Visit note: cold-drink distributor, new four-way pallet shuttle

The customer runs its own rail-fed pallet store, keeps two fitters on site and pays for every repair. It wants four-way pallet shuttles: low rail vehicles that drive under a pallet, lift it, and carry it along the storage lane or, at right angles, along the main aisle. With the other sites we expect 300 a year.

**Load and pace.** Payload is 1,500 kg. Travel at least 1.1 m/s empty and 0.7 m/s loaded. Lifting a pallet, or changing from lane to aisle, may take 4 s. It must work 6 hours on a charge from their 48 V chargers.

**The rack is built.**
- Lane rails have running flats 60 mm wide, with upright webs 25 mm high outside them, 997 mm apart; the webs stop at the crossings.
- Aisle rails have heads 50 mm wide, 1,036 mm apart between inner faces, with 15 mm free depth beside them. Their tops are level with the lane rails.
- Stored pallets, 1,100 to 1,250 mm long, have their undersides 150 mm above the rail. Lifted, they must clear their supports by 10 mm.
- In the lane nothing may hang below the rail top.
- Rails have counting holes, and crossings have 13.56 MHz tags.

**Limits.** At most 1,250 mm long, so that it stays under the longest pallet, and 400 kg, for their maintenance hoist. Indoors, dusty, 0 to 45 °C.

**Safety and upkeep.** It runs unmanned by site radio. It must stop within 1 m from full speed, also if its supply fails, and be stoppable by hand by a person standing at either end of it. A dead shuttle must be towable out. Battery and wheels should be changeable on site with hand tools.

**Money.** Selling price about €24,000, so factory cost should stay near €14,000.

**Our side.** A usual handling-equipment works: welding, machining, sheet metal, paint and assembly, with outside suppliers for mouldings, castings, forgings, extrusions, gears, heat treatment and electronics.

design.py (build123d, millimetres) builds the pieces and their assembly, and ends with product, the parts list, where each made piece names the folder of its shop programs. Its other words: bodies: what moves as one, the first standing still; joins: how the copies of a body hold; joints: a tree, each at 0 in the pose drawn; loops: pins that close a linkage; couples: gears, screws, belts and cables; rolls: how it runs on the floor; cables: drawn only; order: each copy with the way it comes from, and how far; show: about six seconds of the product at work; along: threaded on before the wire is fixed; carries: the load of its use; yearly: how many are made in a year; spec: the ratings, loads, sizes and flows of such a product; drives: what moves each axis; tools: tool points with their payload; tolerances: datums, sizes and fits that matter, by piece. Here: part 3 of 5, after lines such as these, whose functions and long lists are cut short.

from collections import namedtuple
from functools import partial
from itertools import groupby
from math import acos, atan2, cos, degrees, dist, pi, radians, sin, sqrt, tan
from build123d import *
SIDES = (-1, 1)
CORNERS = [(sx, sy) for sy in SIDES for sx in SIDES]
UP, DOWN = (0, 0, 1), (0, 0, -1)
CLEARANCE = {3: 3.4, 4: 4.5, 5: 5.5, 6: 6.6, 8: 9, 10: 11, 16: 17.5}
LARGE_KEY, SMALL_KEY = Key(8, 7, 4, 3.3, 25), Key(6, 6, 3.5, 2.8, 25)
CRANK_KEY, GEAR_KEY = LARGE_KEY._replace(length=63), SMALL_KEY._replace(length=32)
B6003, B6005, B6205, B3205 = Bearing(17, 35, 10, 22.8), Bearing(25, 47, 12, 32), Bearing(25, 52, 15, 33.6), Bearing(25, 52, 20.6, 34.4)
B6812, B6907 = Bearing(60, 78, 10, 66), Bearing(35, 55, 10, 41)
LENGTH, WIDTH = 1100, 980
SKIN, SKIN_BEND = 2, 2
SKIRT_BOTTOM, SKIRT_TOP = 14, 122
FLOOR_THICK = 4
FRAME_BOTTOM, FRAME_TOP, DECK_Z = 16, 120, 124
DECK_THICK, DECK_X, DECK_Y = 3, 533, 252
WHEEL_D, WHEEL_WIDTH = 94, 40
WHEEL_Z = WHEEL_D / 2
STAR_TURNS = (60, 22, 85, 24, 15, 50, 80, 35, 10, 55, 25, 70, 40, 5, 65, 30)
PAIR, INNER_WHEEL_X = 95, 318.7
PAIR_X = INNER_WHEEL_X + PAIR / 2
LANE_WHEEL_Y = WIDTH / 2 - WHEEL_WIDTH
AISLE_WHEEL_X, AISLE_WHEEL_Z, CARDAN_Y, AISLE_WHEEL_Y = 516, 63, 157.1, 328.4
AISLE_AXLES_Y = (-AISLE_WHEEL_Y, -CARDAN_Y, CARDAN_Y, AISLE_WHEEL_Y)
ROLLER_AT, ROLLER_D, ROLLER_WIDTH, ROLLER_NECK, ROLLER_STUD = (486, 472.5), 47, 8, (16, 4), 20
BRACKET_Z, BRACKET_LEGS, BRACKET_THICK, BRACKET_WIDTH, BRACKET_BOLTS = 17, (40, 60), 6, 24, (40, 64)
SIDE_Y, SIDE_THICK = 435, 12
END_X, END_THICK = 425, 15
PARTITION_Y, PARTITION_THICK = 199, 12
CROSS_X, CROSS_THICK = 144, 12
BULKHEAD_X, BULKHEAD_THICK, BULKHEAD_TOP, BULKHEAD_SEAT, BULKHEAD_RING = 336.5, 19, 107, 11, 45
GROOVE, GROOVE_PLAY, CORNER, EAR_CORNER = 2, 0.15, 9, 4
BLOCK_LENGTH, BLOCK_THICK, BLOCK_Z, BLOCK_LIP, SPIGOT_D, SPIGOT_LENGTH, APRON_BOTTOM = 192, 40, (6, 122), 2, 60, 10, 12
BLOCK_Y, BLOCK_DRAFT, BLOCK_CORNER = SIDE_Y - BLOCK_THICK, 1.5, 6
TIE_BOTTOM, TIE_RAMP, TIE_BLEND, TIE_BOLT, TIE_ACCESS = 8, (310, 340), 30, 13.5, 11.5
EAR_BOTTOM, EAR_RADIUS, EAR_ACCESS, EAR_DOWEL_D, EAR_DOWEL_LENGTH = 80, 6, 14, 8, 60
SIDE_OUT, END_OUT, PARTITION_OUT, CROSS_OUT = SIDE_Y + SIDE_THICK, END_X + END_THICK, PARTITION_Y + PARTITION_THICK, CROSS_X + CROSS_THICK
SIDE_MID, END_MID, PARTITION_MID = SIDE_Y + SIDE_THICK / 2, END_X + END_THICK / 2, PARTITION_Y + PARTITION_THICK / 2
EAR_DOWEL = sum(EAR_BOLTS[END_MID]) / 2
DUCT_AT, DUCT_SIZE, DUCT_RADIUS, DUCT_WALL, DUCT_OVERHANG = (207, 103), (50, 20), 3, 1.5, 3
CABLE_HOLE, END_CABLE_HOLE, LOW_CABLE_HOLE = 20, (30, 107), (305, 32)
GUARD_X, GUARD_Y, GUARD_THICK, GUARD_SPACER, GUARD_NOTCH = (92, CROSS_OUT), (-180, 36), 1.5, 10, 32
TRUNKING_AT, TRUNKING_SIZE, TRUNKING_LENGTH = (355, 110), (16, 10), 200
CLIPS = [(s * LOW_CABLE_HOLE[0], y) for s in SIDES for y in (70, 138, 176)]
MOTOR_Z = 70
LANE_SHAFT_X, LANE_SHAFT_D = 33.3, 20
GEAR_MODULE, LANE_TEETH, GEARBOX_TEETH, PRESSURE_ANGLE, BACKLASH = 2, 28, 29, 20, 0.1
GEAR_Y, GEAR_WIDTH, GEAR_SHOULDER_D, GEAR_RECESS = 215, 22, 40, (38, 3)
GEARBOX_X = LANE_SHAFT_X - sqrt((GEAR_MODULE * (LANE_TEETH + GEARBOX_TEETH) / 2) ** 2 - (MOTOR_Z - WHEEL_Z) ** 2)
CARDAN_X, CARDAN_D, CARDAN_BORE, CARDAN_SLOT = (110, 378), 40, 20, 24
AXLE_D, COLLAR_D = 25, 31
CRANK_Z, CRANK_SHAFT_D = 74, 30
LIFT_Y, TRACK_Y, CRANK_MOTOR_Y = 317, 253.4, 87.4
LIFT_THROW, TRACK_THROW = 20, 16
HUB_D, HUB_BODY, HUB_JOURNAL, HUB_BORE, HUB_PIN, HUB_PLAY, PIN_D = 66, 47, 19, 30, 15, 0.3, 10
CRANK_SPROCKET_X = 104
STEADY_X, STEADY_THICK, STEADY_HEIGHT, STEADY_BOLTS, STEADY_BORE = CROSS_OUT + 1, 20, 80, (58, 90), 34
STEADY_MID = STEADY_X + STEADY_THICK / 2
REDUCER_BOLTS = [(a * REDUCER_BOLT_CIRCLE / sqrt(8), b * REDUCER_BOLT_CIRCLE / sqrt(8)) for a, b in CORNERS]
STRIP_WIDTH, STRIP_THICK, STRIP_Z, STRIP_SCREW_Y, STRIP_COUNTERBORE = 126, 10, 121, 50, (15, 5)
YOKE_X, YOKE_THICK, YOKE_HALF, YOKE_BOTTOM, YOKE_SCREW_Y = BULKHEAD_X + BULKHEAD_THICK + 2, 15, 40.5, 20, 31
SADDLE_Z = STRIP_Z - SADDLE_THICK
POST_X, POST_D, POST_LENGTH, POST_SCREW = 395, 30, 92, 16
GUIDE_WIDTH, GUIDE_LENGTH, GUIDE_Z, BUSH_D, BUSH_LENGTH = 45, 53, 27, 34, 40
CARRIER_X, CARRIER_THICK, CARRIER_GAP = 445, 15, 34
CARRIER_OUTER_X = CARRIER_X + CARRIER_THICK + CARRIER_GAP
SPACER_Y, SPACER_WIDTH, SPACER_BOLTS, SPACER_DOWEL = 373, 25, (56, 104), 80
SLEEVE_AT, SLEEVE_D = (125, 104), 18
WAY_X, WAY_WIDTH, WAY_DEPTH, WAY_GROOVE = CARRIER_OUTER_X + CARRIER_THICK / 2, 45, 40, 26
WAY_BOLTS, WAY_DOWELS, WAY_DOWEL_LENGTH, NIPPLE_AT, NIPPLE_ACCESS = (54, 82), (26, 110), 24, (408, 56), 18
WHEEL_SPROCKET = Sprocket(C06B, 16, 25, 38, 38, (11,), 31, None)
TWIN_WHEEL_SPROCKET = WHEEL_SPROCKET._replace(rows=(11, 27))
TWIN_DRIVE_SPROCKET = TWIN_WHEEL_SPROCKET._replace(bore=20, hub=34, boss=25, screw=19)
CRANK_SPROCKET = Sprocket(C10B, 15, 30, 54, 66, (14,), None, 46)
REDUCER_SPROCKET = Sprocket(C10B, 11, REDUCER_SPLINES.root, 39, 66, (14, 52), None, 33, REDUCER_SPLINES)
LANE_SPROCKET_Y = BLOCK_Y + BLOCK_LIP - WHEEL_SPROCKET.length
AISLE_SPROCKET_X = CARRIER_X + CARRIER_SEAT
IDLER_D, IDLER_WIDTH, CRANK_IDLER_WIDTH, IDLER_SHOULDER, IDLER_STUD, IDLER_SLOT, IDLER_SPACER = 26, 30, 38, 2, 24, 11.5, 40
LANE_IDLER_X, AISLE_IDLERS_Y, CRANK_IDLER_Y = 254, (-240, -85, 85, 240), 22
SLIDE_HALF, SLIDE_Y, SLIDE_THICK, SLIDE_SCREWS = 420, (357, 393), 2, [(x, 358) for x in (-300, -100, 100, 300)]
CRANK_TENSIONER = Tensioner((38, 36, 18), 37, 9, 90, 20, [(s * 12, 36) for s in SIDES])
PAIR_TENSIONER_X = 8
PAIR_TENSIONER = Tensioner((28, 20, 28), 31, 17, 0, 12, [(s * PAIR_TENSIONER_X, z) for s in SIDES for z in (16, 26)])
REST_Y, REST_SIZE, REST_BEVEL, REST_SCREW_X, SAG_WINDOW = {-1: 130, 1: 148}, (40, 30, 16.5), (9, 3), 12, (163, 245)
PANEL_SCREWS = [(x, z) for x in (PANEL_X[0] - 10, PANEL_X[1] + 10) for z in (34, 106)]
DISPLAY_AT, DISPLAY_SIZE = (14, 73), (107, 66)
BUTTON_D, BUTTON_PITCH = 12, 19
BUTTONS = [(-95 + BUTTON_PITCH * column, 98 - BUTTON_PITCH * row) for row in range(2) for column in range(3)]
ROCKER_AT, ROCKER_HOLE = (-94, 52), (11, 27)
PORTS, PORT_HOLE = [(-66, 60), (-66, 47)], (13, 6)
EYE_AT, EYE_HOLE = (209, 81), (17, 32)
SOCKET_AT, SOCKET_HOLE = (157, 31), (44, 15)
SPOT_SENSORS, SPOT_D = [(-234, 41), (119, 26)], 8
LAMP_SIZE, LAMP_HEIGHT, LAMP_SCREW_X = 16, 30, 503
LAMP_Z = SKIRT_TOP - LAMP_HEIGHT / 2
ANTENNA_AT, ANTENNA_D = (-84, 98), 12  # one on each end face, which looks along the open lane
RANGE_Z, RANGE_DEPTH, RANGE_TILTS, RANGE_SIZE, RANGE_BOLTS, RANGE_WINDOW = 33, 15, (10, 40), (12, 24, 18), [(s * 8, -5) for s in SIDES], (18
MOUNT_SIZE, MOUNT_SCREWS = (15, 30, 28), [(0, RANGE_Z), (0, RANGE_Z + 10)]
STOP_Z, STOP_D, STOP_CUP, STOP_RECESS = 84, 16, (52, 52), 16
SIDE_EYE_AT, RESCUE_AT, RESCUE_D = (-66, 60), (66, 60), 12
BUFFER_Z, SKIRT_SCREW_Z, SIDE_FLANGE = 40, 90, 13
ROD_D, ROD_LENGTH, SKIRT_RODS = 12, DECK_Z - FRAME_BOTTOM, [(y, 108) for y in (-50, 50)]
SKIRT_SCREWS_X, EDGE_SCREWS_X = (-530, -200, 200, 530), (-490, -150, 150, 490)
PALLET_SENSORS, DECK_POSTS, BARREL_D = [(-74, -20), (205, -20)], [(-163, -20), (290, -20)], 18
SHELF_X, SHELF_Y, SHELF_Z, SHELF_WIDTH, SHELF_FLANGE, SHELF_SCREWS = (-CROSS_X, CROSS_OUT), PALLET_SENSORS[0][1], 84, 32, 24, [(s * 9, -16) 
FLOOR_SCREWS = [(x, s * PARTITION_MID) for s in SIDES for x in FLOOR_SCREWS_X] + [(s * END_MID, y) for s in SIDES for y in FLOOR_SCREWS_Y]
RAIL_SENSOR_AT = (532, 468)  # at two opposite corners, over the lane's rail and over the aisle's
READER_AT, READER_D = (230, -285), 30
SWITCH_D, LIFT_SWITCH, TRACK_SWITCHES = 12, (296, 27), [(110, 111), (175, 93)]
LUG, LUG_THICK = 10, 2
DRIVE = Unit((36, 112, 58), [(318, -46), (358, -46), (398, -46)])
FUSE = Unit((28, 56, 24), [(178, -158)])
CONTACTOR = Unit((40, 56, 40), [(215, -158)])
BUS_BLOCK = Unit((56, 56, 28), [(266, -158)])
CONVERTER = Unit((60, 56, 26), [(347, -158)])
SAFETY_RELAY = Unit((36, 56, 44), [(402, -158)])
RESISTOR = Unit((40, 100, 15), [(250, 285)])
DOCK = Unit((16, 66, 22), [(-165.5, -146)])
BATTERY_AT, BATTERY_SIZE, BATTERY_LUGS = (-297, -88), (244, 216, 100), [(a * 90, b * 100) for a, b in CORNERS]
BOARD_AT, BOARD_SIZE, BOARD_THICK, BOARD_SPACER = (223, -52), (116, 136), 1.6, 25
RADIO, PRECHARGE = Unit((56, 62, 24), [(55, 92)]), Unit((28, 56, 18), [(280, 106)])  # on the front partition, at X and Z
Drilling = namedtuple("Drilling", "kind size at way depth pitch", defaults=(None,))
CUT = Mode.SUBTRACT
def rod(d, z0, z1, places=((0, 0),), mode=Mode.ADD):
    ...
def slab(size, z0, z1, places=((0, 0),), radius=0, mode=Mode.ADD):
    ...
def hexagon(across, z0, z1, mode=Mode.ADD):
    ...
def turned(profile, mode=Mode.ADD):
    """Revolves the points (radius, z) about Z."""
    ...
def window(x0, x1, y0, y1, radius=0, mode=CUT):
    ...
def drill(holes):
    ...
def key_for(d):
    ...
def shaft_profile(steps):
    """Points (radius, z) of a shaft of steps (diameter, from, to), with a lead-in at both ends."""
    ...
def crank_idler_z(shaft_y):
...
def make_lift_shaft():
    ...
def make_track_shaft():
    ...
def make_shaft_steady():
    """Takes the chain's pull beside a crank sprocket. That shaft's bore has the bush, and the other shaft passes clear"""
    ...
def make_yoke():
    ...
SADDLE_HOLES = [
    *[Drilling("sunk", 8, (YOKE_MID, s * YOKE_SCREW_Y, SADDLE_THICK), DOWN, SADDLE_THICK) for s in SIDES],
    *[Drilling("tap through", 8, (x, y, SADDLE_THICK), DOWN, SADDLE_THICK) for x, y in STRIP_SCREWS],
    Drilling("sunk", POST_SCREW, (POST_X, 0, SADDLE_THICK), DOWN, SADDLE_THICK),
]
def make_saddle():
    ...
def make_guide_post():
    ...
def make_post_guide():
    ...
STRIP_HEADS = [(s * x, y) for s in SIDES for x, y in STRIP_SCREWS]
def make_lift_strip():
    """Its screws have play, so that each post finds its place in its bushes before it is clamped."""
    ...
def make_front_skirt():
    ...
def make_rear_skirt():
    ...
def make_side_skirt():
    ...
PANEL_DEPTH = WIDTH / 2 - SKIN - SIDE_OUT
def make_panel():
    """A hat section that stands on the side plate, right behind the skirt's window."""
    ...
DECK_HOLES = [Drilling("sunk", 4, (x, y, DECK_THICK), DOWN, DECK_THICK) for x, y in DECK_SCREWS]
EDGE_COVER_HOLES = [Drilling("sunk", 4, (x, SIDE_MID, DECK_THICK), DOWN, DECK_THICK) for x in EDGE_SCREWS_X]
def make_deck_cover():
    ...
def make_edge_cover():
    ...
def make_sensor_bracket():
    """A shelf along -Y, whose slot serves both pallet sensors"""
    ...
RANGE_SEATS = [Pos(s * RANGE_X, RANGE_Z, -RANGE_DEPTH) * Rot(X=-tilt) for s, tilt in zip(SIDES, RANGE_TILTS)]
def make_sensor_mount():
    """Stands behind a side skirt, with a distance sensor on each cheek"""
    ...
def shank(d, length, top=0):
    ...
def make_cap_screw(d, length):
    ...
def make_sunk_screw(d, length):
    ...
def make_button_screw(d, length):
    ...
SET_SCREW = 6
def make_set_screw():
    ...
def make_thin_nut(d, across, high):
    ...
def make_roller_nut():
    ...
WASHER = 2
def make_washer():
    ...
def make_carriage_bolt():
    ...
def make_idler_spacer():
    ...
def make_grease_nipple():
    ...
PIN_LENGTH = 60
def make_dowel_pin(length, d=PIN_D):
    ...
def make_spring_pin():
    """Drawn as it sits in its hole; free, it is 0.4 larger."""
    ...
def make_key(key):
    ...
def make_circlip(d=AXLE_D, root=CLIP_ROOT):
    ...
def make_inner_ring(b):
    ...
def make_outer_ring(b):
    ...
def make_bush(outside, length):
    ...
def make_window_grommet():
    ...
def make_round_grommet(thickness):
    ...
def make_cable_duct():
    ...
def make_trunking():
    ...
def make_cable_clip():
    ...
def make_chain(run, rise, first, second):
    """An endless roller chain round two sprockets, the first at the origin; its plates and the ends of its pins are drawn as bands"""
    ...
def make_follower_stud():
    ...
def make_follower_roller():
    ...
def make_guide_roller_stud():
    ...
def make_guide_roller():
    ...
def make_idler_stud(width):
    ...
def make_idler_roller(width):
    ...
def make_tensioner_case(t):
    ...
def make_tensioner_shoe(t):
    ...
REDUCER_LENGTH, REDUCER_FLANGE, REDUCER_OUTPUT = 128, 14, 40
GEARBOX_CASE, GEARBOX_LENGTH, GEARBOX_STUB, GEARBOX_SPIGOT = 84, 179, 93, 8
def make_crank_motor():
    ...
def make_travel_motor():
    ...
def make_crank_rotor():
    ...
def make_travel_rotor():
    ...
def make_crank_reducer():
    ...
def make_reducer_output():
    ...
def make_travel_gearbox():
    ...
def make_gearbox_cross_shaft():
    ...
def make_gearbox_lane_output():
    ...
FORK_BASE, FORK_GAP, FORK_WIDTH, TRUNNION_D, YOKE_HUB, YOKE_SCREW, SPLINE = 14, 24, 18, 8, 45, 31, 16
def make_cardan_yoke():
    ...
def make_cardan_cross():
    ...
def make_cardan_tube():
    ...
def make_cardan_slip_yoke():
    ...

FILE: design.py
# Panel parts are drawn with the panel's outer face at Z = 0.


def snap_in(hole, radius, rim, proud, depth):
    """A case with a rim, held by a springy barbed arm on each long side."""
    w, h = hole[0] - 0.2, hole[1] - 0.2
    slab((hole[0] + rim, hole[1] + rim), 0, proud, radius=radius + 1)
    slab((w, h), -depth, 0, radius=radius)
    half, arm = min(w, h) / 2, max(w, h) / 3
    for turn in (0, 180) if w < h else (90, 270):
        side = Plane.XZ.rotated((0, 0, turn))
        with BuildSketch(side, mode=Mode.PRIVATE) as barb:
            Polygon((half, -SKIN), (half + 0.5, -SKIN), (half, -SKIN - 4), align=None)
        with BuildSketch(side, mode=Mode.PRIVATE) as room:
            window(half - 1.6, half + 1, -12, 0, mode=Mode.ADD)
        with BuildSketch(side, mode=Mode.PRIVATE) as spring:
            window(half - 0.8, half, -12, -0.6, mode=Mode.ADD)
        extrude(room.sketch, arm / 2 + 0.5, both=True, mode=CUT)
        extrude(spring.sketch, arm / 2, both=True)
        extrude(barb.sketch, arm / 2, both=True)


PANEL_PART_DEPTH, CHARGER_DEPTH = 18, 26


def make_rocker_switch():
    with BuildPart() as switch:
        snap_in(ROCKER_HOLE, 0, 3, 1.5, PANEL_PART_DEPTH)
        with BuildSketch(Plane.YZ):
            Polygon((-11, 1.5), (11, 1.5), (11, 2), (0, 2.5), (-11, 5), align=None)
        extrude(amount=4.5, both=True)
    return switch.part


def make_service_port():
    with BuildPart() as port:
        snap_in(PORT_HOLE, 0, 1.5, 0.8, PANEL_PART_DEPTH)
        slab((9, 2), -7, 1, radius=0.9, mode=CUT)
    return port.part


def make_obstacle_sensor():
    with BuildPart() as sensor:
        snap_in(EYE_HOLE, 0, 3, 1, PANEL_PART_DEPTH)
        rod(11, 0.5, 1, [(0, s * 7.5) for s in SIDES], CUT)
    return sensor.part


def make_charging_socket():
    with BuildPart() as socket:
        snap_in(SOCKET_HOLE, 7, 3, 1.5, CHARGER_DEPTH)
        rod(7, -12, 1.5, [(s * 14, 0) for s in SIDES], CUT)
        rod(5, -8, 1.5, mode=CUT)
    return socket.part


def make_pilot_contact():
    with BuildPart() as contact:
        rod(5, -8, 1.5)
    return contact.part


def barrel(d, length, head, proud):
    """A threaded barrel behind a round head."""
    turned([(0, proud), (head / 2 - 0.5, proud), (head / 2, proud - 0.5), (head / 2, 0), (d / 2, 0), (d / 2, -length), (0, -length)])


BUTTON_DEPTH, SPOT_DEPTH, BARREL_DEPTH, STOP_DEPTH, ANTENNA_DEPTH, SWITCH_LENGTH, READER_DEPTH = 16, 16, 26, 22, 14, 35, 28


def make_button():
    with BuildPart() as button:
        barrel(BUTTON_D, BUTTON_DEPTH, 17, 2)
        rod(12, 2, 3.5)
    return button.part


def make_spot_sensor():
    with BuildPart() as sensor:
        barrel(SPOT_D, SPOT_DEPTH, 12, 1.5)
    return sensor.part


def make_barrel_sensor():
    with BuildPart() as sensor:
        barrel(BARREL_D, BARREL_DEPTH, 21, 1.2)
        rod(14, 0.7, 1.2, mode=CUT)
    return sensor.part


PALLET_SENSOR_LENGTH = 55


def make_pallet_sensor():
    with BuildPart() as sensor:
        turned(shaft_profile([(BARREL_D, -PALLET_SENSOR_LENGTH, 0)]))
        rod(14, -0.5, 0, mode=CUT)
    return sensor.part


def make_distance_sensor():
    """Drawn from its middle, with the beam along Z."""
    width, height, depth = RANGE_SIZE
    with BuildPart() as sensor:
        slab((width, height), -depth / 2, depth / 2, radius=1)
        rod(5, depth / 2 - 0.5, depth / 2, [(0, s * 3.5) for s in SIDES], CUT)
        drill([Drilling("clear", 3, (-width / 2, y, z), (1, 0, 0), width) for y, z in RANGE_BOLTS])
    return sensor.part


def make_stop_button():
    with BuildPart() as button:
        barrel(STOP_D, STOP_DEPTH, 22, 6)
        turned([(0, 6), (7, 6), (7, 10), (14.5, 11), (14.5, 16), (10, 19), (0, 20)])
    return button.part


def make_stop_cup():
    """The stop button stands in it, 13 behind the tips of the buffers."""
    with BuildPart() as cup:
        snap_in(STOP_CUP, 4, 3, 1.5, STOP_RECESS + SKIN)
        slab([side - 6 for side in STOP_CUP], -STOP_RECESS, 1.5, radius=3, mode=CUT)
        rod(STOP_D + 0.2, -STOP_RECESS - SKIN, 0, mode=CUT)
    return cup.part


def make_rescue_socket():
    with BuildPart() as socket:
        barrel(RESCUE_D, BUTTON_DEPTH, 16, 2)
        rod(8, -8, 2, mode=CUT)
    return socket.part


def make_tag_reader():
    with BuildPart() as reader:
        barrel(READER_D, READER_DEPTH, 35, 2)
    return reader.part


def make_antenna():
    with BuildPart() as antenna:
        barrel(ANTENNA_D, ANTENNA_DEPTH, 36, 3)
    return antenna.part


def make_inductive_switch():
    with BuildPart() as switch:
        turned(shaft_profile([(SWITCH_D, -SWITCH_LENGTH, 0)]))
    return switch.part


DISPLAY_DEPTH = 16


def make_display():
    with BuildPart() as display:
        slab((DISPLAY_SIZE[0] - 0.6, DISPLAY_SIZE[1] - 0.6), -SKIN, 0)
        slab((121, 76), -DISPLAY_DEPTH, -SKIN, radius=2)
    return display.part


LAMP_SCREW, LAMP_LENGTH, LAMP_BODY = LENGTH / 2 - LAMP_SCREW_X, 56, 16


def make_corner_lamp():
    """Drawn from the shuttle's corner: X along the face, Y inward."""
    lens = LAMP_SIZE - 0.3
    with BuildPart() as lamp:
        slab((lens, lens), 0.3 - LAMP_HEIGHT / 2, LAMP_HEIGHT / 2 - 0.3, [(lens / 2, lens / 2)], 2)
        slab((LAMP_LENGTH - 4, LAMP_BODY), -8, 8, [(LAMP_LENGTH / 2 + 2, SKIN + LAMP_BODY / 2)])
        drill([Drilling("tap through", 6, (LAMP_SCREW, SKIN, 0), (0, 1, 0), LAMP_BODY)])
    return lamp.part


BUFFER_STUD = 12


def make_buffer():
    with BuildPart() as buffer:
        shank(6, BUFFER_STUD)
        turned([(0, 0), (12.5, 0), (12.5, 6), (10, 14), (6, 17), (0, 17)])
    return buffer.part


def unit_case(size, hole=CLEARANCE[4]):
    """A case that stands on Z = 0, with a lug at each end."""
    width, length, height = size
    slab((width, length), 0, height, radius=2)
    slab((min(width, 20), length + 2 * LUG), 0, LUG_THICK, radius=2)
    rod(hole, 0, LUG_THICK, [(0, s * (length + LUG) / 2) for s in SIDES], CUT)


PLUG_HEIGHT = 6
DRIVE_PLUGS = {"plus": (-8, -48), "minus": (8, -48), "resistor": (8, -31), "release 1": (-8, -31), "release 2": (-8, -14), "bus in": (8, -12), "bus out": (-8, 2), "encoder": (8, 20), "U": (-11.5, 44), "V": (0, 44), "W": (11.5, 44)}
FUSE_PLUGS = {"out": (0, 18), "control": (0, -18), "precharge": (-7, 0)}
CONTACTOR_PLUGS = {"in": (-8, -18), "out": (6, 18), "coil": (10, -18), "mirror": (10, -5)}
BUS_PLUGS = {"plus": (-19, -19), "precharge": (0, -19), "control": (19, -19), **{f"{pole} {k}": (x, y) for pole, y in (("plus", 0), ("minus", 19)) for k, x in enumerate((-19, 0, 19), 1)}}
CONVERTER_PLUGS = {"plus": (-18, -16), "minus": (0, -16), "out": (18, 16), "relay": (18, -16), "enable": (-18, 16)}
RELAY_PLUGS = {"supply": (-9, -19.5), "stop 1": (9, -19.5), "coil": (-9, -6.5), "feedback": (-9, 6.5), "stop 2": (9, 0), "drives": (9, 19.5), "board": (-9, 19.5)}


def plugs(unit, places):
    slab((11, 11), unit.size[2], unit.size[2] + PLUG_HEIGHT, list(places.values()), 2)


def plain_unit(unit, places):
    with BuildPart() as case:
        unit_case(unit.size)
        plugs(unit, places)
    return case.part


def make_servo_drive():
    width, length, height = DRIVE.size
    with BuildPart() as drive:
        unit_case(DRIVE.size)
        slab((8, 5), 6, height, [(-width / 2, y) for y in range(-45, 46, 9)], mode=CUT)
        plugs(DRIVE, DRIVE_PLUGS)
    return drive.part


def make_fuse():
    return plain_unit(FUSE, FUSE_PLUGS)


def make_contactor():
    return plain_unit(CONTACTOR, CONTACTOR_PLUGS)


def make_bus_block():
    return plain_unit(BUS_BLOCK, BUS_PLUGS)


def make_converter():
    return plain_unit(CONVERTER, CONVERTER_PLUGS)


def make_safety_relay():
    return plain_unit(SAFETY_RELAY, RELAY_PLUGS)


def make_braking_resistor():
    with BuildPart() as resistor:
        unit_case(RESISTOR.size)
    return resistor.part


def make_radio():
    with BuildPart() as radio:
        unit_case(RADIO.size, CLEARANCE[5])
    return radio.part


def make_precharge_unit():
    with BuildPart() as unit:
        unit_case(PRECHARGE.size)
    return unit.part


BATTERY_PLUG, BATTERY_NOSE, BATTERY_SWITCH, BATTERY_LUG_THICK, POLE_Z = (9, 55, 13), 32, (90, -66), 4, 5
BATTERY_POLES = {"plus": -18, "charge": -6, "minus": 8, "data": 19}


def make_battery_dock():
    """The fixed half of the battery's connector; all four leads end in its side."""
    width, length, depth = BATTERY_PLUG
    with BuildPart() as dock:
        unit_case(DOCK.size)
        slab((width + 1, length + 1), DOCK.size[2] - depth - 1, DOCK.size[2], radius=2.5, mode=CUT)
        chamfer(dock.faces().sort_by(Axis.Z)[-1].inner_wires()[0].edges(), 1)
    return dock.part


def make_battery():
    """Its shrouded plug points down, so that the pack is connected by lowering it into its bay."""
    length, width, height = BATTERY_SIZE
    (x, y), seat = [at - middle for at, middle in zip(DOCK.places[0], BATTERY_AT)], DOCK.size[2]
    with BuildPart() as pack:
        slab((length, width), 0, height, radius=5)
        slab((26, 90), height - 22, height, [(s * (length / 2 - 30), 0) for s in SIDES], 6, CUT)  # grips
        slab((16, 18), BATTERY_LUG_THICK, height, BATTERY_LUGS, 2, CUT)  # wells for the screws
        rod(CLEARANCE[4], 0, BATTERY_LUG_THICK, BATTERY_LUGS, CUT)
        slab((2 * x - length + DOCK.size[0] - 2, DOCK.size[1]), seat, seat + BATTERY_NOSE, [(length / 2, y)], 2)
        slab(BATTERY_PLUG[:2], seat - BATTERY_PLUG[2], seat, [(x, y)], 2)
        rod(22, height - 4, height, [BATTERY_SWITCH], CUT)  # the sunk button that switches its output off
        rod(16, height - 4, height - 1, [BATTERY_SWITCH])
    return pack.part


def make_hexagon_spacer(height):
    with BuildPart() as spacer:
        hexagon(5.5, 0, height)
        shank(3, FLOOR_THICK)
        rod(3, height - 7, height, mode=CUT)
    return spacer.part


# ---------------------------------------------------------------- places


def upright(origin, normal):
    return Plane(origin, x_dir=Vector(UP).cross(Vector(normal)), z_dir=normal).location


def axial(origin, way):
    """Z along a shaft, with the key at the bottom."""
    return Plane(origin, x_dir=DOWN, z_dir=way).location


def facing(origin, way):
    return Plane(origin, z_dir=way).location


def towards(origin, heading):
    return Plane(origin, x_dir=heading, z_dir=Vector(heading).cross(Vector(UP))).location


def mouths(places, holes, kind, size):
    """Where screws sit in the holes of that kind."""
    return [place * facing(h.at, -Vector(h.way)) for place in places for h in holes if (h.kind, h.size) == (kind, size)]


def flipped(s):
    return Pos(Z=s.length) * Rot(X=180)


def keyed(d, middles):
    return [Pos(d / 2 - key_for(d).shaft_depth, 0, z) for z in middles]


def set_screw_in(bore_d, z):
    return facing((-bore_d / 2 - SET_SCREW, 0, z), (-1, 0, 0))

def on(panel, places, z=0):
    return [panel * Pos(x, y, z) for x, y in places]


def behind(places, thickness=SKIN):
    return [place * Pos(Z=-thickness) * Rot(X=180) for place in places]


def ex(s):
    return s, 0, 0


def ey(s):
    return 0, s, 0


SIDE_PLATES = [upright((0, s * SIDE_OUT, 0), ey(-s)) for s in SIDES]
END_PLATES = [upright((s * END_OUT, 0, 0), ex(-s)) for s in SIDES]
PARTITIONS = [upright((0, s * PARTITION_Y, 0), ey(s)) for s in SIDES]
CROSS_MEMBERS = [upright((s * CROSS_X, 0, 0), ex(s)) for s in SIDES]
BULKHEADS = {hand: [upright((sx * (BULKHEAD_X + BULKHEAD_THICK), 0, 0), ex(-sx)) for sx, sy in CORNERS if -sx * sy == hand] for hand in SIDES}
BLOCKS = [upright((sx * PAIR_X, sy * BLOCK_Y, 0), ey(sy)) for sx, sy in CORNERS]
FLOOR_Z = FRAME_BOTTOM - FLOOR_THICK

LANE_WHEELS_AT = [(x, sy * LANE_WHEEL_Y, WHEEL_Z) for sy in SIDES for x in LANE_AXLES_X]
AISLE_WHEELS_AT = [(sx * AISLE_WHEEL_X, y, AISLE_WHEEL_Z) for sx in SIDES for y in AISLE_AXLES_Y]
LANE_WHEELS = [axial(at, ey(1 if at[1] > 0 else -1)) for at in LANE_WHEELS_AT]
AISLE_WHEELS = [axial(at, ex(1 if at[0] > 0 else -1)) for at in AISLE_WHEELS_AT]
WHEELS = LANE_WHEELS + AISLE_WHEELS
DRIVEN_WHEELS = [w for w, at in zip(AISLE_WHEELS, AISLE_WHEELS_AT) if at[1] == CARDAN_Y]
AXLE_BEARINGS = [w * Pos(Z=INNER_BEARING_Y - LANE_WHEEL_Y) for w in LANE_WHEELS] + [w * Pos(Z=AISLE_BEARING_X[1] - AISLE_WHEEL_X) for w in AISLE_WHEELS]
WHEEL_BEARINGS = [w * Pos(Z=OUTER_BEARING_Y - LANE_WHEEL_Y) for w in LANE_WHEELS]
AISLE_BEARINGS = [w * Pos(Z=AISLE_BEARING_X[0] - AISLE_WHEEL_X) for w in AISLE_WHEELS]
WHEEL_SPROCKETS = [w * Pos(Z=LANE_SPROCKET_Y - LANE_WHEEL_Y) for w in LANE_WHEELS] + [w * Pos(Z=AISLE_SPROCKET_X - AISLE_WHEEL_X) for w in AISLE_WHEELS]
TWINS = [k % 4 in (1, 2) for k in range(len(WHEELS))]  # of each row of four wheels, the inner two have twin sprockets
LANE_ROWS = [LANE_SPROCKET_Y + z for z in TWIN_WHEEL_SPROCKET.rows]
AISLE_ROWS = [AISLE_SPROCKET_X + z for z in TWIN_WHEEL_SPROCKET.rows]

LANE_SHAFT = axial((LANE_SHAFT_X, 0, WHEEL_Z), ey(1))
END_BEARINGS = [axial((LANE_SHAFT_X, s * SIDE_Y, WHEEL_Z), ey(s)) for s in SIDES]
DRIVE_SPROCKETS = [axial((LANE_SHAFT_X, s * LANE_SPROCKET_Y, WHEEL_Z), ey(s)) for s in SIDES]
MESH_ANGLE = degrees(atan2(LANE_SHAFT_X - GEARBOX_X, WHEEL_Z - MOTOR_Z))
LANE_OUTPUT = axial((GEARBOX_X, 0, MOTOR_Z), ey(1)) * Rot(Z=MESH_ANGLE + 180 + (MESH_ANGLE * LANE_TEETH + 180) / GEARBOX_TEETH)
GEARBOX = upright((GEARBOX_X, PARTITION_Y, MOTOR_Z), ey(-1))
TRAVEL_MOTOR = Plane((GEARBOX_X, PARTITION_Y - GEARBOX_LENGTH, MOTOR_Z), x_dir=ex(-1), z_dir=ey(-1)).location
CARDAN_ENDS = [(Vector(s * CARDAN_X[0], CARDAN_Y, MOTOR_Z), Vector(s * CARDAN_X[1], CARDAN_Y, AISLE_WHEEL_Z)) for s in SIDES]
CARDAN_YOKES = [axial(ends[k], ex(s * way)) for k, way in enumerate(SIDES) for s, ends in zip(SIDES, CARDAN_ENDS)]

INNER_PLATES = [upright((s * (CARRIER_X + CARRIER_THICK), 0, 0), ex(-s)) for s in SIDES]
OUTER_PLATES = [upright((s * CARRIER_OUTER_X, 0, 0), ex(s)) for s in SIDES]
CARRIER_SPACERS = [upright((sx * (CARRIER_X + CARRIER_THICK), sy * SPACER_Y, 0), ex(sx)) for sx, sy in CORNERS]
BRACKETS = [towards((sx * ROLLER_AT[0], sy * SIDE_OUT, BRACKET_Z), ey(sy)) for sx, sy in CORNERS]
ROLLERS = [facing((sx * ROLLER_AT[0], sy * ROLLER_AT[1], BRACKET_Z), DOWN) for sx, sy in CORNERS]

# The lift's shafts, hubs and followers come first, the track change's after them.
CRANKS = ((LIFT_Y, LIFT_HUB_X, LIFT_THROW, 1), (TRACK_Y, TRACK_HUB_X, -TRACK_THROW, -1))
CRANK_SHAFTS = [axial((0, s * y, CRANK_Z), ex(side)) for y, _, _, side in CRANKS for s in SIDES]
HUBS = [axial((sx * x, sy * y, CRANK_Z), ex(sx)) for y, x, _, _ in CRANKS for sx, sy in CORNERS]
FOLLOWERS = [hub * Pos(CRANKS[k // 4][2], 0, HUB_LENGTH) for k, hub in enumerate(HUBS)]
STEADIES = [upright((sx * STEADY_MID - sy * STEADY_THICK / 2, 0, 0), ex(sy)) for sx, sy in CORNERS]
CRANK_SPROCKETS = [shaft * Pos(Z=CRANK_HUB_START) * (Pos() if k % 2 else flipped(CRANK_SPROCKET)) for k, shaft in enumerate(CRANK_SHAFTS)]
REDUCERS = [Plane((s * CROSS_OUT, CRANK_MOTOR_Y, MOTOR_Z), x_dir=ey(-1), z_dir=ex(s)).location for _, _, _, s in CRANKS]
REDUCER_SPROCKETS = [axial((s * CRANK_HUB_START, CRANK_MOTOR_Y, MOTOR_Z), ex(s)) for _, _, _, s in CRANKS]
SADDLES = [Plane((0, sy * LIFT_Y, SADDLE_Z), x_dir=ex(sx), z_dir=UP).location for sx, sy in CORNERS]

# The lane's idlers come first, then the aisle's.
IDLER_SPACERS = [Plane((x, s * SIDE_Y, z), x_dir=ex(1), z_dir=ey(-s)).location for s in SIDES for x, z in LANE_IDLERS]
IDLERS = [place * Pos(Z=IDLER_SPACER) for place in IDLER_SPACERS] + [facing((s * CARRIER_OUTER_X, y, z), ex(-s)) for s in SIDES for y, z in AISLE_IDLERS]
CRANK_IDLERS = [facing((s * CROSS_X, CRANK_IDLER_Y, crank_idler_z(y)), ex(-s)) for y, _, _, s in CRANKS]
IDLER_WASHERS = behind(IDLERS[len(IDLER_SPACERS):], CARRIER_THICK) + behind(CRANK_IDLERS, CROSS_THICK)
CRANK_TENSIONERS = [upright((s * CRANK_ROWS[0], PARTITION_Y, CRANK_SHOES_Z[s]), ey(-1)) for s in SIDES]
PAIR_TENSIONERS = [upright((sx * (PAIR_X + PAIR_TENSIONER_X), sy * BLOCK_Y, PAIR_SHOE_Z), ey(-sy)) for sx, sy in CORNERS]
STRIPS = [Pos(0, s * LIFT_Y, STRIP_Z) for s in SIDES]

LONG_SKIRTS = [upright((0, s * WIDTH / 2, 0), ey(s)) for s in SIDES]
SIDE_SKIRTS = [upright((s * LENGTH / 2, 0, 0), ex(s)) for s in SIDES]
PANEL = LONG_SKIRTS[0] * Pos(Z=-SKIN)
DISPLAY, CHARGER, SPOTS = PANEL * Pos(*DISPLAY_AT), LONG_SKIRTS[0] * Pos(*SOCKET_AT), on(LONG_SKIRTS[0], SPOT_SENSORS)
EDGE_COVERS = [Pos(Z=SKIRT_TOP) * Rot(Z=turn) for turn in (180, 0)]
LAMPS = [Plane((sx * LENGTH / 2, sy * WIDTH / 2, LAMP_Z), x_dir=ex(-sx), z_dir=(0, 0, sx * sy)).location for sx, sy in CORNERS]
EYES = [skirt * Pos(*EYE_AT) for skirt in LONG_SKIRTS] + [skirt * Pos(*SIDE_EYE_AT) for skirt in SIDE_SKIRTS]
STOPS, RESCUE_SOCKETS, ANTENNAS = [[skirt * Pos(*at) for skirt in SIDE_SKIRTS] for at in ((0, STOP_Z, -STOP_RECESS), RESCUE_AT, ANTENNA_AT)]
RANGERS = [skirt * seat for skirt in SIDE_SKIRTS for seat in RANGE_SEATS]
SHELVES = [Plane((x, SHELF_Y, SHELF_Z), x_dir=ey(1), z_dir=UP).location for x in SHELF_X]
SHELF_SEATS = [Pos(x, y, SHELF_Z) for x, y in PALLET_SENSORS]
BARRELS = [Pos(x, y, DECK_Z + DECK_THICK) for x, y in PALLET_SENSORS] + [facing((-s * RAIL_SENSOR_AT[0], s * RAIL_SENSOR_AT[1], SKIRT_BOTTOM), DOWN) for s in SIDES]
READER = facing((*READER_AT, FLOOR_Z), DOWN)
LIFT_SWITCH_PROUD, TRACK_SWITCH_PROUD = 0, 3  # each stands 2 from its target
SWITCHES = [place * Rot(X=180) for place in [plate * Pos(*LIFT_SWITCH, -LIFT_SWITCH_PROUD) for plate in BULKHEADS[1]] + on(END_PLATES[1], TRACK_SWITCHES, -TRACK_SWITCH_PROUD)]
RADIO_PLACE, PRECHARGE_PLACE = [Plane((x, -PARTITION_Y, z), x_dir=UP, z_dir=ey(1)).location for unit in (RADIO, PRECHARGE) for x, z in unit.places]
BOARD_Z = FRAME_BOTTOM + BOARD_SPACER


if __name__ == "__main__":
    side_plate, end_plate, block, spacer_rod = make_side_plate(), make_end_plate(), make_wheel_block(), make_spacer_rod()
    switch_bulkhead, plain_bulkhead, bracket, guard, chain_slide = make_switch_bulkhead(), make_plain_bulkhead(), make_roller_bracket(), make_cable_guard(), make_chain_slide()
    core, tread, star, lane_axle, aisle_axle, ring = make_wheel_core(), make_tread(), make_star_cap(), make_lane_axle(), make_aisle_axle(), make_bearing_spacer()
    aisle_core, aisle_tread = make_aisle_wheel_core(), make_aisle_tread()
    wheel_sprocket, twin_wheel_sprocket, drive_sprocket = make_wheel_sprocket(), make_twin_wheel_sprocket(), make_twin_drive_sprocket()
    crank_sprocket, reducer_sprocket = make_crank_sprocket(), make_reducer_sprocket()
    carrier_shaft, inner_plate, outer_plate = make_carrier_shaft(), make_carrier_inner_plate(), make_carrier_outer_plate()
    carrier_spacer, sleeve, way, nipple = make_carrier_spacer(), make_carrier_sleeve(), make_carrier_way(), make_grease_nipple()
    hub, lift_shaft, track_shaft = make_crank_hub(), make_lift_shaft(), make_track_shaft()
    yoke, saddle, post, guide, bush, strip = make_yoke(), make_saddle(), make_guide_post(), make_post_guide(), make_bush(BUSH_D, BUSH_LENGTH), make_lift_strip()
    steady, steady_bush, spring_pin = make_shaft_steady(), make_bush(STEADY_BORE, STEADY_THICK), make_spring_pin()
    grommet, round_grommet, low_grommet = make_window_grommet(), make_round_grommet(END_THICK), make_round_grommet(PARTITION_THICK)
    duct, trunking, cable_clip = make_cable_duct(), make_trunking(), make_cable_clip()
    side_skirt, edge_cover = make_side_skirt(), make_edge_cover()
    inner, outer = [{b: make(b) for b in (B6003, B6005, B6205, B3205, B6812, B6907)} for make in (make_inner_ring, make_outer_ring)]
    sunk = {size: make_sunk_screw(*size) for size in ((4, 12), (6, 16), (6, 25), (8, 25), (10, 60), (16, 40))}
    cap = {size: make_cap_screw(*size) for size in ((4, 25), (4, 35), (6, 55), (8, 16), (8, 25), (8, 55))}
    button = {size: make_button_screw(*size) for size in ((3, 6), (3, 20), (4, 6), (4, 8), (4, 12), (5, 12), (6, 12), (6, 16), (8, 16))}
    nut = {size[:2]: make_thin_nut(*size) for size in ((8, 13, 4), (10, 16, 5), (12, 14, 3), (12, 18, 6), (16, 24, 8), (18, 24, 4), (30, 36, 5))}
    set_screw, washer, pin, way_dowel, circlip = make_set_screw(), make_washer(), make_dowel_pin(PIN_LENGTH), make_dowel_pin(WAY_DOWEL_LENGTH), make_circlip()
    large_key, small_key, crank_key = make_key(LARGE_KEY), make_key(SMALL_KEY), make_key(CRANK_KEY)
    follower_stud, follower_roller, roller_stud, guide_roller, roller_nut = make_follower_stud(), make_follower_roller(), make_guide_roller_stud(), make_guide_roller(), make_roller_nut()
    idler_stud, idler_roller, idler_spacer, carriage_bolt = make_idler_stud(IDLER_WIDTH), make_idler_roller(IDLER_WIDTH), make_idler_spacer(), make_carriage_bolt()
    wide_idler_stud, wide_idler_roller = make_idler_stud(CRANK_IDLER_WIDTH), make_idler_roller(CRANK_IDLER_WIDTH)
    crank_motor, crank_rotor, reducer, reducer_output = make_crank_motor(), make_crank_rotor(), make_crank_reducer(), make_reducer_output()
    cardan_yoke, cardan_cross, cardan_tube, slip_yoke = make_cardan_yoke(), make_cardan_cross(), make_cardan_tube(), make_cardan_slip_yoke()
    push, port, eye, spot, barrel_sensor, stop, switch = make_button(), make_service_port(), make_obstacle_sensor(), make_spot_sensor(), make_barrel_sensor(), make_stop_button(), make_inductive_switch()
    lamp, buffer, drive, stop_cup, rescue_socket = make_corner_lamp(), make_buffer(), make_servo_drive(), make_stop_cup(), make_rescue_socket()
    ear_dowel, chain_rest, sensor_bracket, sensor_mount = make_dowel_pin(EAR_DOWEL_LENGTH, EAR_DOWEL_D), make_chain_rest(), make_sensor_bracket(), make_sensor_mount()
    (crank_case, crank_shoe), (pair_case, pair_shoe) = [(make_tensioner_case(t), make_tensioner_shoe(t)) for t in (CRANK_TENSIONER, PAIR_TENSIONER)]
    antenna, pallet_sensor, distance_sensor = make_antenna(), make_pallet_sensor(), make_distance_sensor()
    board_spacer, guard_spacer = make_hexagon_spacer(BOARD_SPACER), make_hexagon_spacer(GUARD_SPACER)
    pair_chain, long_aisle_chain, short_aisle_chain = [make_chain(run, 0, WHEEL_SPROCKET, WHEEL_SPROCKET) for run in (PAIR, 2 * CARDAN_Y, AISLE_WHEEL_Y - CARDAN_Y)]
    lane_chain = {s: make_chain(INNER_WHEEL_X - s * LANE_SHAFT_X, 0, WHEEL_SPROCKET, WHEEL_SPROCKET) for s in SIDES}
    crank_chain = [towards((side * CRANK_ROWS[s < 0], CRANK_MOTOR_Y, MOTOR_Z), ey(s)) * make_chain(y - s * CRANK_MOTOR_Y, CRANK_Z - MOTOR_Z, REDUCER_SPROCKET, CRANK_SPROCKET) for y, _, _, side in CRANKS for s in SIDES]
    floor_level, floor_turns = Pos(Z=FRAME_BOTTOM), [Pos(Z=FRAME_BOTTOM) * Rot(Z=turn) for turn in (180, 0)]

    assembly = Compound(children=[
        *[place * side_plate for place in SIDE_PLATES],  # Side plate
        *[place * end_plate for place in END_PLATES],  # End plate
        PARTITIONS[0] * make_front_partition(),  # Front partition-1
        PARTITIONS[1] * make_rear_partition(),  # Rear partition-1
        CROSS_MEMBERS[0] * make_track_cross_member(),  # Track cross member-1
        CROSS_MEMBERS[1] * make_lift_cross_member(),  # Lift cross member-1
        *[place * switch_bulkhead for place in BULKHEADS[1]],  # Switch bulkhead
        *[place * plain_bulkhead for place in BULKHEADS[-1]],  # Plain bulkhead
        *[place * block for place in BLOCKS],  # Wheel block
        Pos(Z=FLOOR_Z) * make_floor(),  # Floor-1
        *[place * sunk[8, 25] for place in mouths(SIDE_PLATES, SIDE_HOLES, "sunk", 8)],  # Side screw
        *[place * sunk[8, 25] for place in mouths(END_PLATES, END_HOLES, "sunk", 8)],  # End screw
        *[place * sunk[8, 25] for place in mouths(PARTITIONS, PARTITION_HOLES, "sunk", 8)],  # Bulkhead screw
        *[place * cap[8, 25] for place in mouths(PARTITIONS, CROSS_BOLT_HOLES, "clear", 8)],  # Partition screw
        *[place * cap[8, 55] for k, (sx, sy) in enumerate(CORNERS) for place in on(BLOCKS[k], [(-sx * sy * x, z) for x, z in BLOCK_EARS], BLOCK_THICK)],  # Corner screw
        *[facing((sx * END_MID, sy * SIDE_Y, TIE_BOLT), ey(sy)) * cap[6, 55] for sx, sy in CORNERS],  # Tie screw
        *[facing((sx * END_MID, sy * SIDE_Y, EAR_DOWEL), ey(-sy)) * ear_dowel for sx, sy in CORNERS],  # Corner dowel
        *[facing((x, y, FLOOR_Z), DOWN) * button[5, 12] for x, y in FLOOR_SCREWS],  # Floor screw
        *[upright((DUCT_AT[0], s * y, DUCT_AT[1]), ey(s)) * grommet for s in SIDES for y in (PARTITION_Y, SIDE_Y)],  # Cable grommet
        *[plate * Pos(*END_CABLE_HOLE) * round_grommet for plate in END_PLATES],  # Round grommet
        *[place * low_grommet for plate, at in zip(PARTITIONS, LOW_CABLE_HOLES) for place in on(plate, at)],  # Low grommet
        *[upright((DUCT_AT[0], s * (PARTITION_Y - DUCT_OVERHANG), DUCT_AT[1]), ey(s)) * duct for s in SIDES],  # Cable duct
        *[Plane((0, 0, FRAME_BOTTOM + GUARD_SPACER + GUARD_THICK * (s < 0)), x_dir=ex(s), z_dir=(0, 0, s)).location * guard for s in SIDES],  # Cable guard
        *[place * guard_spacer for place in on(floor_level, GUARD_SCREWS)],  # Guard spacer
        *[place * button[3, 6] for place in on(floor_level, GUARD_SCREWS, GUARD_SPACER + GUARD_THICK)],  # Guard screw
        *[place * cable_clip for place in on(floor_level, CLIPS)],  # Cable clip
        *[place * chain_slide for place in floor_turns],  # Chain slide
        *[place * button[4, 6] for turn in floor_turns for place in on(turn, SLIDE_SCREWS, SLIDE_THICK)],  # Slide screw with thread lock
        *[floor_level * Pos(s * CRANK_ROWS[0], REST_Y[s]) * chain_rest for s in SIDES],  # Chain rest
        *[facing((x, y, FLOOR_Z), DOWN) * button[4, 12] for x, y in REST_SCREWS],  # Rest screw with thread lock

        *[w * core for w in LANE_WHEELS],  # Wheel core
        *[w * tread for w in LANE_WHEELS],  # Tread
        *[w * aisle_core for w in AISLE_WHEELS],  # Aisle wheel core
        *[w * aisle_tread for w in AISLE_WHEELS],  # Aisle tread
        *[w * Pos(Z=STAR_Z) * Rot(Z=turn) * star for w, turn in zip(WHEELS, STAR_TURNS)],  # Star cap
        *[w * Pos(Z=WHEEL_WIDTH) * sunk[6, 16] for w in WHEELS],  # Star screw with thread lock
        *[w * lane_axle for w in LANE_WHEELS],  # Lane axle
        *[w * aisle_axle for w, at in zip(AISLE_WHEELS, AISLE_WHEELS_AT) if at[1] != CARDAN_Y],  # Aisle axle
        *[w * carrier_shaft for w in DRIVEN_WHEELS],  # Carrier shaft
        *[w * place * large_key for wheels, keys in ((LANE_WHEELS, LANE_AXLE_KEYS), (AISLE_WHEELS, AISLE_AXLE_KEYS)) for w in wheels for place in keyed(AXLE_D, keys)],  # Axle key
        *[place * inner[B6205] for place in AXLE_BEARINGS],  # Axle bearing inner ring
        *[place * outer[B6205] for place in AXLE_BEARINGS],  # Axle bearing outer ring
        *[place * inner[B3205] for place in WHEEL_BEARINGS],  # Wheel bearing inner ring
        *[place * outer[B3205] for place in WHEEL_BEARINGS],  # Wheel bearing outer ring
        *[place * inner[B6005] for place in AISLE_BEARINGS],  # Aisle bearing inner ring
        *[place * outer[B6005] for place in AISLE_BEARINGS],  # Aisle bearing outer ring
        *[place * Pos(Z=B6205.width) * ring for place in AXLE_BEARINGS[:8]],  # Bearing spacer
        *[place * Pos(Z=-CLIP_GROOVE) * circlip for place in WHEEL_SPROCKETS[:8] + AISLE_BEARINGS],  # Axle circlip
        *[place * twin_wheel_sprocket for place, twin in zip(WHEEL_SPROCKETS, TWINS) if twin],  # Twin wheel sprocket
        *[place * (flipped(WHEEL_SPROCKET) if k in (0, 4) else Pos()) * wheel_sprocket for k, place in enumerate(WHEEL_SPROCKETS) if not TWINS[k]],  # Wheel sprocket
        *[place * bracket for place in BRACKETS],  # Roller bracket
        *[place * facing((BRACKET_THICK, z - BRACKET_Z, 0), ex(1)) * cap[8, 16] for place in BRACKETS for z in BRACKET_BOLTS],  # Bracket screw
        *[place * roller_stud for place in ROLLERS],  # Guide roller stud
        *[place * guide_roller for place in ROLLERS],  # Guide roller
        *[place * roller_nut for place in behind(ROLLERS, BRACKET_THICK)],  # Roller nut

        GEARBOX * make_travel_gearbox(),  # Travel gearbox-1
        *[place * sunk[8, 25] for place in mouths(PARTITIONS[1:], GEARBOX_HOLES, "sunk", 8)],  # Gearbox screw
        TRAVEL_MOTOR * make_travel_motor(),  # Travel motor-1
        TRAVEL_MOTOR * make_travel_rotor(),  # Travel rotor-1
        axial((0, CARDAN_Y, MOTOR_Z), ex(1)) * make_gearbox_cross_shaft(),  # Gearbox cross shaft-1
        LANE_OUTPUT * make_gearbox_lane_output(),  # Gearbox lane output-1
        LANE_OUTPUT * Pos(Z=GEAR_Y) * make_gearbox_gear(),  # Gearbox gear-1
        LANE_OUTPUT * Pos(Z=GEAR_Y + GEAR_CLIP_Z + 0.1) * circlip,  # Gear circlip-1
        LANE_SHAFT * make_lane_shaft(),  # Lane shaft-1
        LANE_SHAFT * Pos(Z=GEAR_Y) * make_lane_gear(),  # Lane gear-1
        LANE_SHAFT * keyed(LANE_SHAFT_D, [GEAR_KEY_Y])[0] * make_key(GEAR_KEY),  # Gear key-1
        *[LANE_SHAFT * Pos(Z=y + (CLIP_GROOVE - CLIP_THICK) / 2) * make_circlip(LANE_SHAFT_D, SHAFT_CLIP_ROOT) for y in SHAFT_CLIPS_Y],  # Shaft circlip
        LANE_SHAFT * Pos(Z=GEAR_HUB_Y) * inner[B6907],  # Gear bearing inner ring-1
        LANE_SHAFT * Pos(Z=GEAR_HUB_Y) * outer[B6907],  # Gear bearing outer ring-1
        *[shaft * place * small_key for shaft, keys in ((LANE_SHAFT, LANE_SHAFT_KEYS), *[(w, [CARDAN_KEY_Z]) for w in DRIVEN_WHEELS]) for place in keyed(CARDAN_BORE, keys)],  # Shaft key
        *[place * inner[B6003] for place in END_BEARINGS],  # End bearing inner ring
        *[place * outer[B6003] for place in END_BEARINGS],  # End bearing outer ring
        *[place * drive_sprocket for place in DRIVE_SPROCKETS],  # Twin drive sprocket
        *[place * cardan_yoke for place in CARDAN_YOKES],  # Cardan yoke
        *[place * cardan_cross for place in CARDAN_YOKES],  # Cardan cross
        *[Plane(a, x_dir=ey(1), z_dir=b - a).location * cardan_tube for a, b in CARDAN_ENDS],  # Cardan tube
        *[Plane(b, x_dir=ey(1), z_dir=a - b).location * slip_yoke for a, b in CARDAN_ENDS],  # Cardan slip yoke
        *[place * set_screw_in(CARDAN_BORE, YOKE_SCREW) * set_screw for place in CARDAN_YOKES],  # Cardan set screw
        *[place * set_screw_in(s.bore, s.screw) * set_screw for places, s in ((DRIVE_SPROCKETS, TWIN_DRIVE_SPROCKET), (CRANK_SPROCKETS, CRANK_SPROCKET), (REDUCER_SPROCKETS, REDUCER_SPROCKET)) for place in places],  # Sprocket set screw
        *[towards((LANE_SHAFT_X, s * LANE_ROWS[0], WHEEL_Z), ex(-1)) * lane_chain[-1] for s in SIDES],  # Long lane chain
        *[towards((LANE_SHAFT_X, s * LANE_ROWS[1], WHEEL_Z), ex(1)) * lane_chain[1] for s in SIDES],  # Short lane chain
        *[towards((sx * INNER_WHEEL_X, sy * LANE_ROWS[sx < 0], WHEEL_Z), ex(sx)) * pair_chain for sx, sy in CORNERS],  # Pair chain
        *[towards((s * AISLE_ROWS[1], CARDAN_Y, AISLE_WHEEL_Z), ey(-1)) * long_aisle_chain for s in SIDES],  # Long aisle chain
        *[towards((sx * AISLE_ROWS[0], sy * CARDAN_Y, AISLE_WHEEL_Z), ey(sy)) * short_aisle_chain for sx in SIDES for sy in SIDES],  # Short aisle chain
        *[place * idler_stud for place in IDLERS],  # Idler stud
        *[place * idler_roller for place in IDLERS],  # Idler roller
        *[place * wide_idler_stud for place in CRANK_IDLERS],  # Wide idler stud
        *[place * wide_idler_roller for place in CRANK_IDLERS],  # Wide idler roller
        *[place * idler_spacer for place in IDLER_SPACERS],  # Idler spacer
        *[place * carriage_bolt for place in behind(IDLER_SPACERS, SIDE_THICK)],  # Idler bolt
        *[place * washer for place in IDLER_WASHERS],  # Idler washer
        *[place * Pos(Z=WASHER) * nut[10, 16] for place in IDLER_WASHERS],  # Idler nut with thread lock
        *[place * crank_case for place in CRANK_TENSIONERS],  # Crank tensioner
        *[place * crank_shoe for place in CRANK_TENSIONERS],  # Crank tensioner shoe
        *[place * cap[4, 25] for at in CRANK_TENSIONERS for place in on(at, CRANK_TENSIONER.holes, CRANK_TENSIONER.case[2])],  # Crank tensioner screw
        *[place * pair_case for place in PAIR_TENSIONERS],  # Pair tensioner
        *[place * pair_shoe for place in PAIR_TENSIONERS],  # Pair tensioner shoe
        *[place * Pos(Z=PAIR_TENSIONER.case[2]) * cap[4, 35] for place in mouths(BLOCKS, BLOCK_INNER_HOLES, "tap", 4)],  # Pair tensioner screw

        *[place * inner_plate for place in INNER_PLATES],  # Carrier inner plate
        *[place * outer_plate for place in OUTER_PLATES],  # Carrier outer plate
        *[place * carrier_spacer for place in CARRIER_SPACERS],  # Carrier spacer

        *[axial((sx * (CARRIER_X + CARRIER_THICK), sy * SLEEVE_AT[0], SLEEVE_AT[1]), ex(sx)) * sleeve for sx, sy in CORNERS],  # Carrier sleeve
        *[place * Pos(0, SPACER_DOWEL, (CARRIER_GAP - PIN_LENGTH) / 2) * pin for place in CARRIER_SPACERS],  # Carrier dowel
        *[place * sunk[10, 60] for place in mouths(OUTER_PLATES, OUTER_PLATE_HOLES, "sunk", 10)],  # Carrier screw
        *[upright((sx * WAY_X, sy * SIDE_Y, 0), ey(-sy)) * way for sx, sy in CORNERS],  # Carrier way
        *[facing((sx * WAY_X, sy * SIDE_OUT, z), ey(-sy)) * way_dowel for sx, sy in CORNERS for z in WAY_DOWELS],  # Way dowel
        *[facing((sx * (WAY_X + WAY_WIDTH / 2), sy * NIPPLE_AT[0], NIPPLE_AT[1]), ex(sx)) * nipple for sx, sy in CORNERS],  # Grease nipple

        *[place * reducer for place in REDUCERS],  # Crank reducer
        *[place * Pos(Z=REDUCER_LENGTH) * crank_motor for place in REDUCERS],  # Crank motor
        *[place * Pos(Z=REDUCER_LENGTH) * crank_rotor for place in REDUCERS],  # Crank rotor
        *[place * Pos(Z=CROSS_OUT - CRANK_HUB_START) * reducer_output for place in REDUCER_SPROCKETS],  # Reducer output
        *[place * Pos(x, y, -CROSS_THICK) * Rot(X=180) * sunk[8, 25] for place in REDUCERS for x, y in REDUCER_BOLTS],  # Reducer screw
        *[place * reducer_sprocket for place in REDUCER_SPROCKETS],  # Reducer sprocket
        *[place * lift_shaft for place in CRANK_SHAFTS[:2]],  # Lift shaft
        *[place * track_shaft for place in CRANK_SHAFTS[2:]],  # Track shaft
        *[shaft * place * crank_key for shaft in CRANK_SHAFTS for place in keyed(CRANK_SHAFT_D, [CRANK_SPROCKET_X])],  # Crank key
        *[place * crank_sprocket for place in CRANK_SPROCKETS],  # Crank sprocket
        *[place * steady for place in STEADIES],  # Shaft steady
        *[place * Pos(LIFT_Y if sx > 0 else TRACK_Y, CRANK_Z) * steady_bush for place, (sx, _) in zip(STEADIES, CORNERS)],  # Steady bush
        *[facing((sx * STEADY_MID, sy * PARTITION_Y, z), ey(-sy)) * cap[8, 25] for sx, sy in CORNERS for z in STEADY_BOLTS],  # Steady screw
        crank_chain[0],  # Long lift chain-1
        crank_chain[1],  # Short lift chain-1
        crank_chain[2],  # Long track chain-1
        crank_chain[3],  # Short track chain-1
        *[place * hub for place in HUBS],  # Crank hub
        *[place * facing((0, -PIN_LENGTH / 2, HUB_PIN), ey(1)) * spring_pin for place in HUBS],  # Cross pin
        *[place * Pos(Z=HUB_BODY + HUB_PLAY) * inner[B6812] for place in HUBS],  # Crank bearing inner ring
        *[place * Pos(Z=HUB_BODY + HUB_PLAY) * outer[B6812] for place in HUBS],  # Crank bearing outer ring
        *[place * follower_stud for place in FOLLOWERS],  # Follower stud
        *[place * follower_roller for place in FOLLOWERS],  # Follower roller
        *[upright((sx * YOKE_X, sy * LIFT_Y, 0), ex(sx)) * yoke for sx, sy in CORNERS],  # Yoke
        *[place * saddle for place in SADDLES],  # Saddle
        *[place * Pos(POST_X, 0, -POST_LENGTH) * post for place in SADDLES],  # Guide post
        *[Plane((sx * (END_X + GROOVE), sy * LIFT_Y, GUIDE_Z), x_dir=ex(-sx), z_dir=UP).location * guide for sx, sy in CORNERS],  # Post guide
        *[place * sunk[6, 25] for place in mouths(END_PLATES, GUIDE_SCREW_HOLES, "sunk", 6)],  # Guide screw
        *[Pos(sx * POST_X, sy * LIFT_Y, z) * bush for z in (GUIDE_Z, GUIDE_Z + BUSH_LENGTH) for sx, sy in CORNERS],  # Guide bush
        *[place * strip for place in STRIPS],  # Lift strip
        *[place * sunk[8, 25] for place in mouths(SADDLES, SADDLE_HOLES, "sunk", 8)],  # Yoke screw
        *[place * button[8, 16] for at in STRIPS for place in on(at, STRIP_HEADS, STRIP_THICK - STRIP_COUNTERBORE[1])],  # Saddle screw
        *[place * sunk[16, 40] for place in mouths(SADDLES, SADDLE_HOLES, "sunk", POST_SCREW)],  # Post screw

        LONG_SKIRTS[0] * make_front_skirt(),  # Front skirt-1
        LONG_SKIRTS[1] * make_rear_skirt(),  # Rear skirt-1
        *[place * side_skirt for place in SIDE_SKIRTS],  # Side skirt
        PANEL * make_panel(),  # Panel-1
        Pos(Z=DECK_Z) * make_deck_cover(),  # Deck cover-1
        *[place * edge_cover for place in EDGE_COVERS],  # Edge cover
        *[place * spacer_rod for skirt in SIDE_SKIRTS for place in on(skirt, SKIRT_RODS, -SKIN - ROD_LENGTH)],  # Spacer rod
        *[place * spacer_rod for place in on(floor_level, DECK_POSTS)],  # Spacer rod
        *[place * sunk[6, 25] for place in mouths(END_PLATES, ROD_SCREW_HOLES, "sunk", 6)],  # Rod screw
        *[facing((x, y, z), way_out) * button[6, 12] for z, way_out in ((FLOOR_Z, DOWN), (DECK_Z + DECK_THICK, UP)) for x, y in DECK_POSTS],  # Deck post screw
        *[place * button[6, 12] for skirt in SIDE_SKIRTS for place in on(skirt, SKIRT_RODS + [(s * SIDE_MID, SKIRT_SCREW_Z) for s in SIDES])],  # Side skirt screw
        *[facing((x, s * SIDE_MID, SKIRT_BOTTOM), DOWN) * button[5, 12] for s in SIDES for x in SKIRT_SCREWS_X],  # Skirt screw
        *[place * button[5, 12] for place in on(PANEL, PANEL_SCREWS, SKIN - PANEL_DEPTH)],  # Panel screw
        *[place * sunk[4, 12] for place in mouths([Pos(Z=DECK_Z)], DECK_HOLES, "sunk", 4) + mouths(EDGE_COVERS, EDGE_COVER_HOLES, "sunk", 4)],  # Cover screw
        *[place * buffer for skirt in SIDE_SKIRTS for place in on(skirt, [(s * SIDE_MID, BUFFER_Z) for s in SIDES])],  # Buffer
        *[Plane((sx * TRUNKING_AT[0], sy * (WIDTH / 2 - SKIN - TRUNKING_SIZE[1] / 2), TRUNKING_AT[1]), x_dir=UP, z_dir=ex(1)).location * trunking for sx, sy in CORNERS],  # Trunking

        DISPLAY * make_display(),  # Display-1
        *[PANEL * Pos(*BUTTONS[k]) * push for k in (0, 1, 4)],  # Green button
        PANEL * Pos(*BUTTONS[2]) * push,  # White button-1
        PANEL * Pos(*BUTTONS[3]) * push,  # Blue button-1
        PANEL * Pos(*BUTTONS[5]) * push,  # Yellow button-1
        *[place * nut[12, 14] for place in behind(on(PANEL, BUTTONS))],  # Button nut
        PANEL * Pos(*ROCKER_AT) * make_rocker_switch(),  # Rocker switch-1
        *[place * port for place in on(PANEL, PORTS)],  # Service port
        *[place * eye for place in EYES],  # Obstacle sensor
        CHARGER * make_charging_socket(),  # Charging socket-1
        CHARGER * make_pilot_contact(),  # Pilot contact-1
        *[place * spot for place in SPOTS],  # Rail end sensor
        *[place * nut[8, 13] for place in behind(SPOTS)],  # Rail end sensor nut
        *[place * lamp for place in LAMPS],  # Corner lamp
        *[facing((sx * LAMP_SCREW_X, sy * WIDTH / 2, LAMP_Z), ey(sy)) * button[6, 16] for sx, sy in CORNERS],  # Lamp screw
        *[place * Pos(Z=STOP_RECESS) * stop_cup for place in STOPS],  # Stop cup
        *[place * stop for place in STOPS],  # Emergency stop button
        *[place * nut[16, 24] for place in behind(STOPS)],  # Stop button nut
        *[place * rescue_socket for place in RESCUE_SOCKETS],  # Rescue socket
        READER * make_tag_reader(),  # Tag reader-1
        behind([READER], FLOOR_THICK)[0] * nut[30, 36],  # Reader nut-1
        *[place * antenna for place in ANTENNAS],  # Antenna
        *[place * sensor_mount for place in SIDE_SKIRTS],  # Sensor mount
        *[place * button[4, 8] for skirt in SIDE_SKIRTS for place in on(skirt, MOUNT_SCREWS)],  # Mount screw with thread lock
        *[place * distance_sensor for place in RANGERS],  # Pallet distance sensor
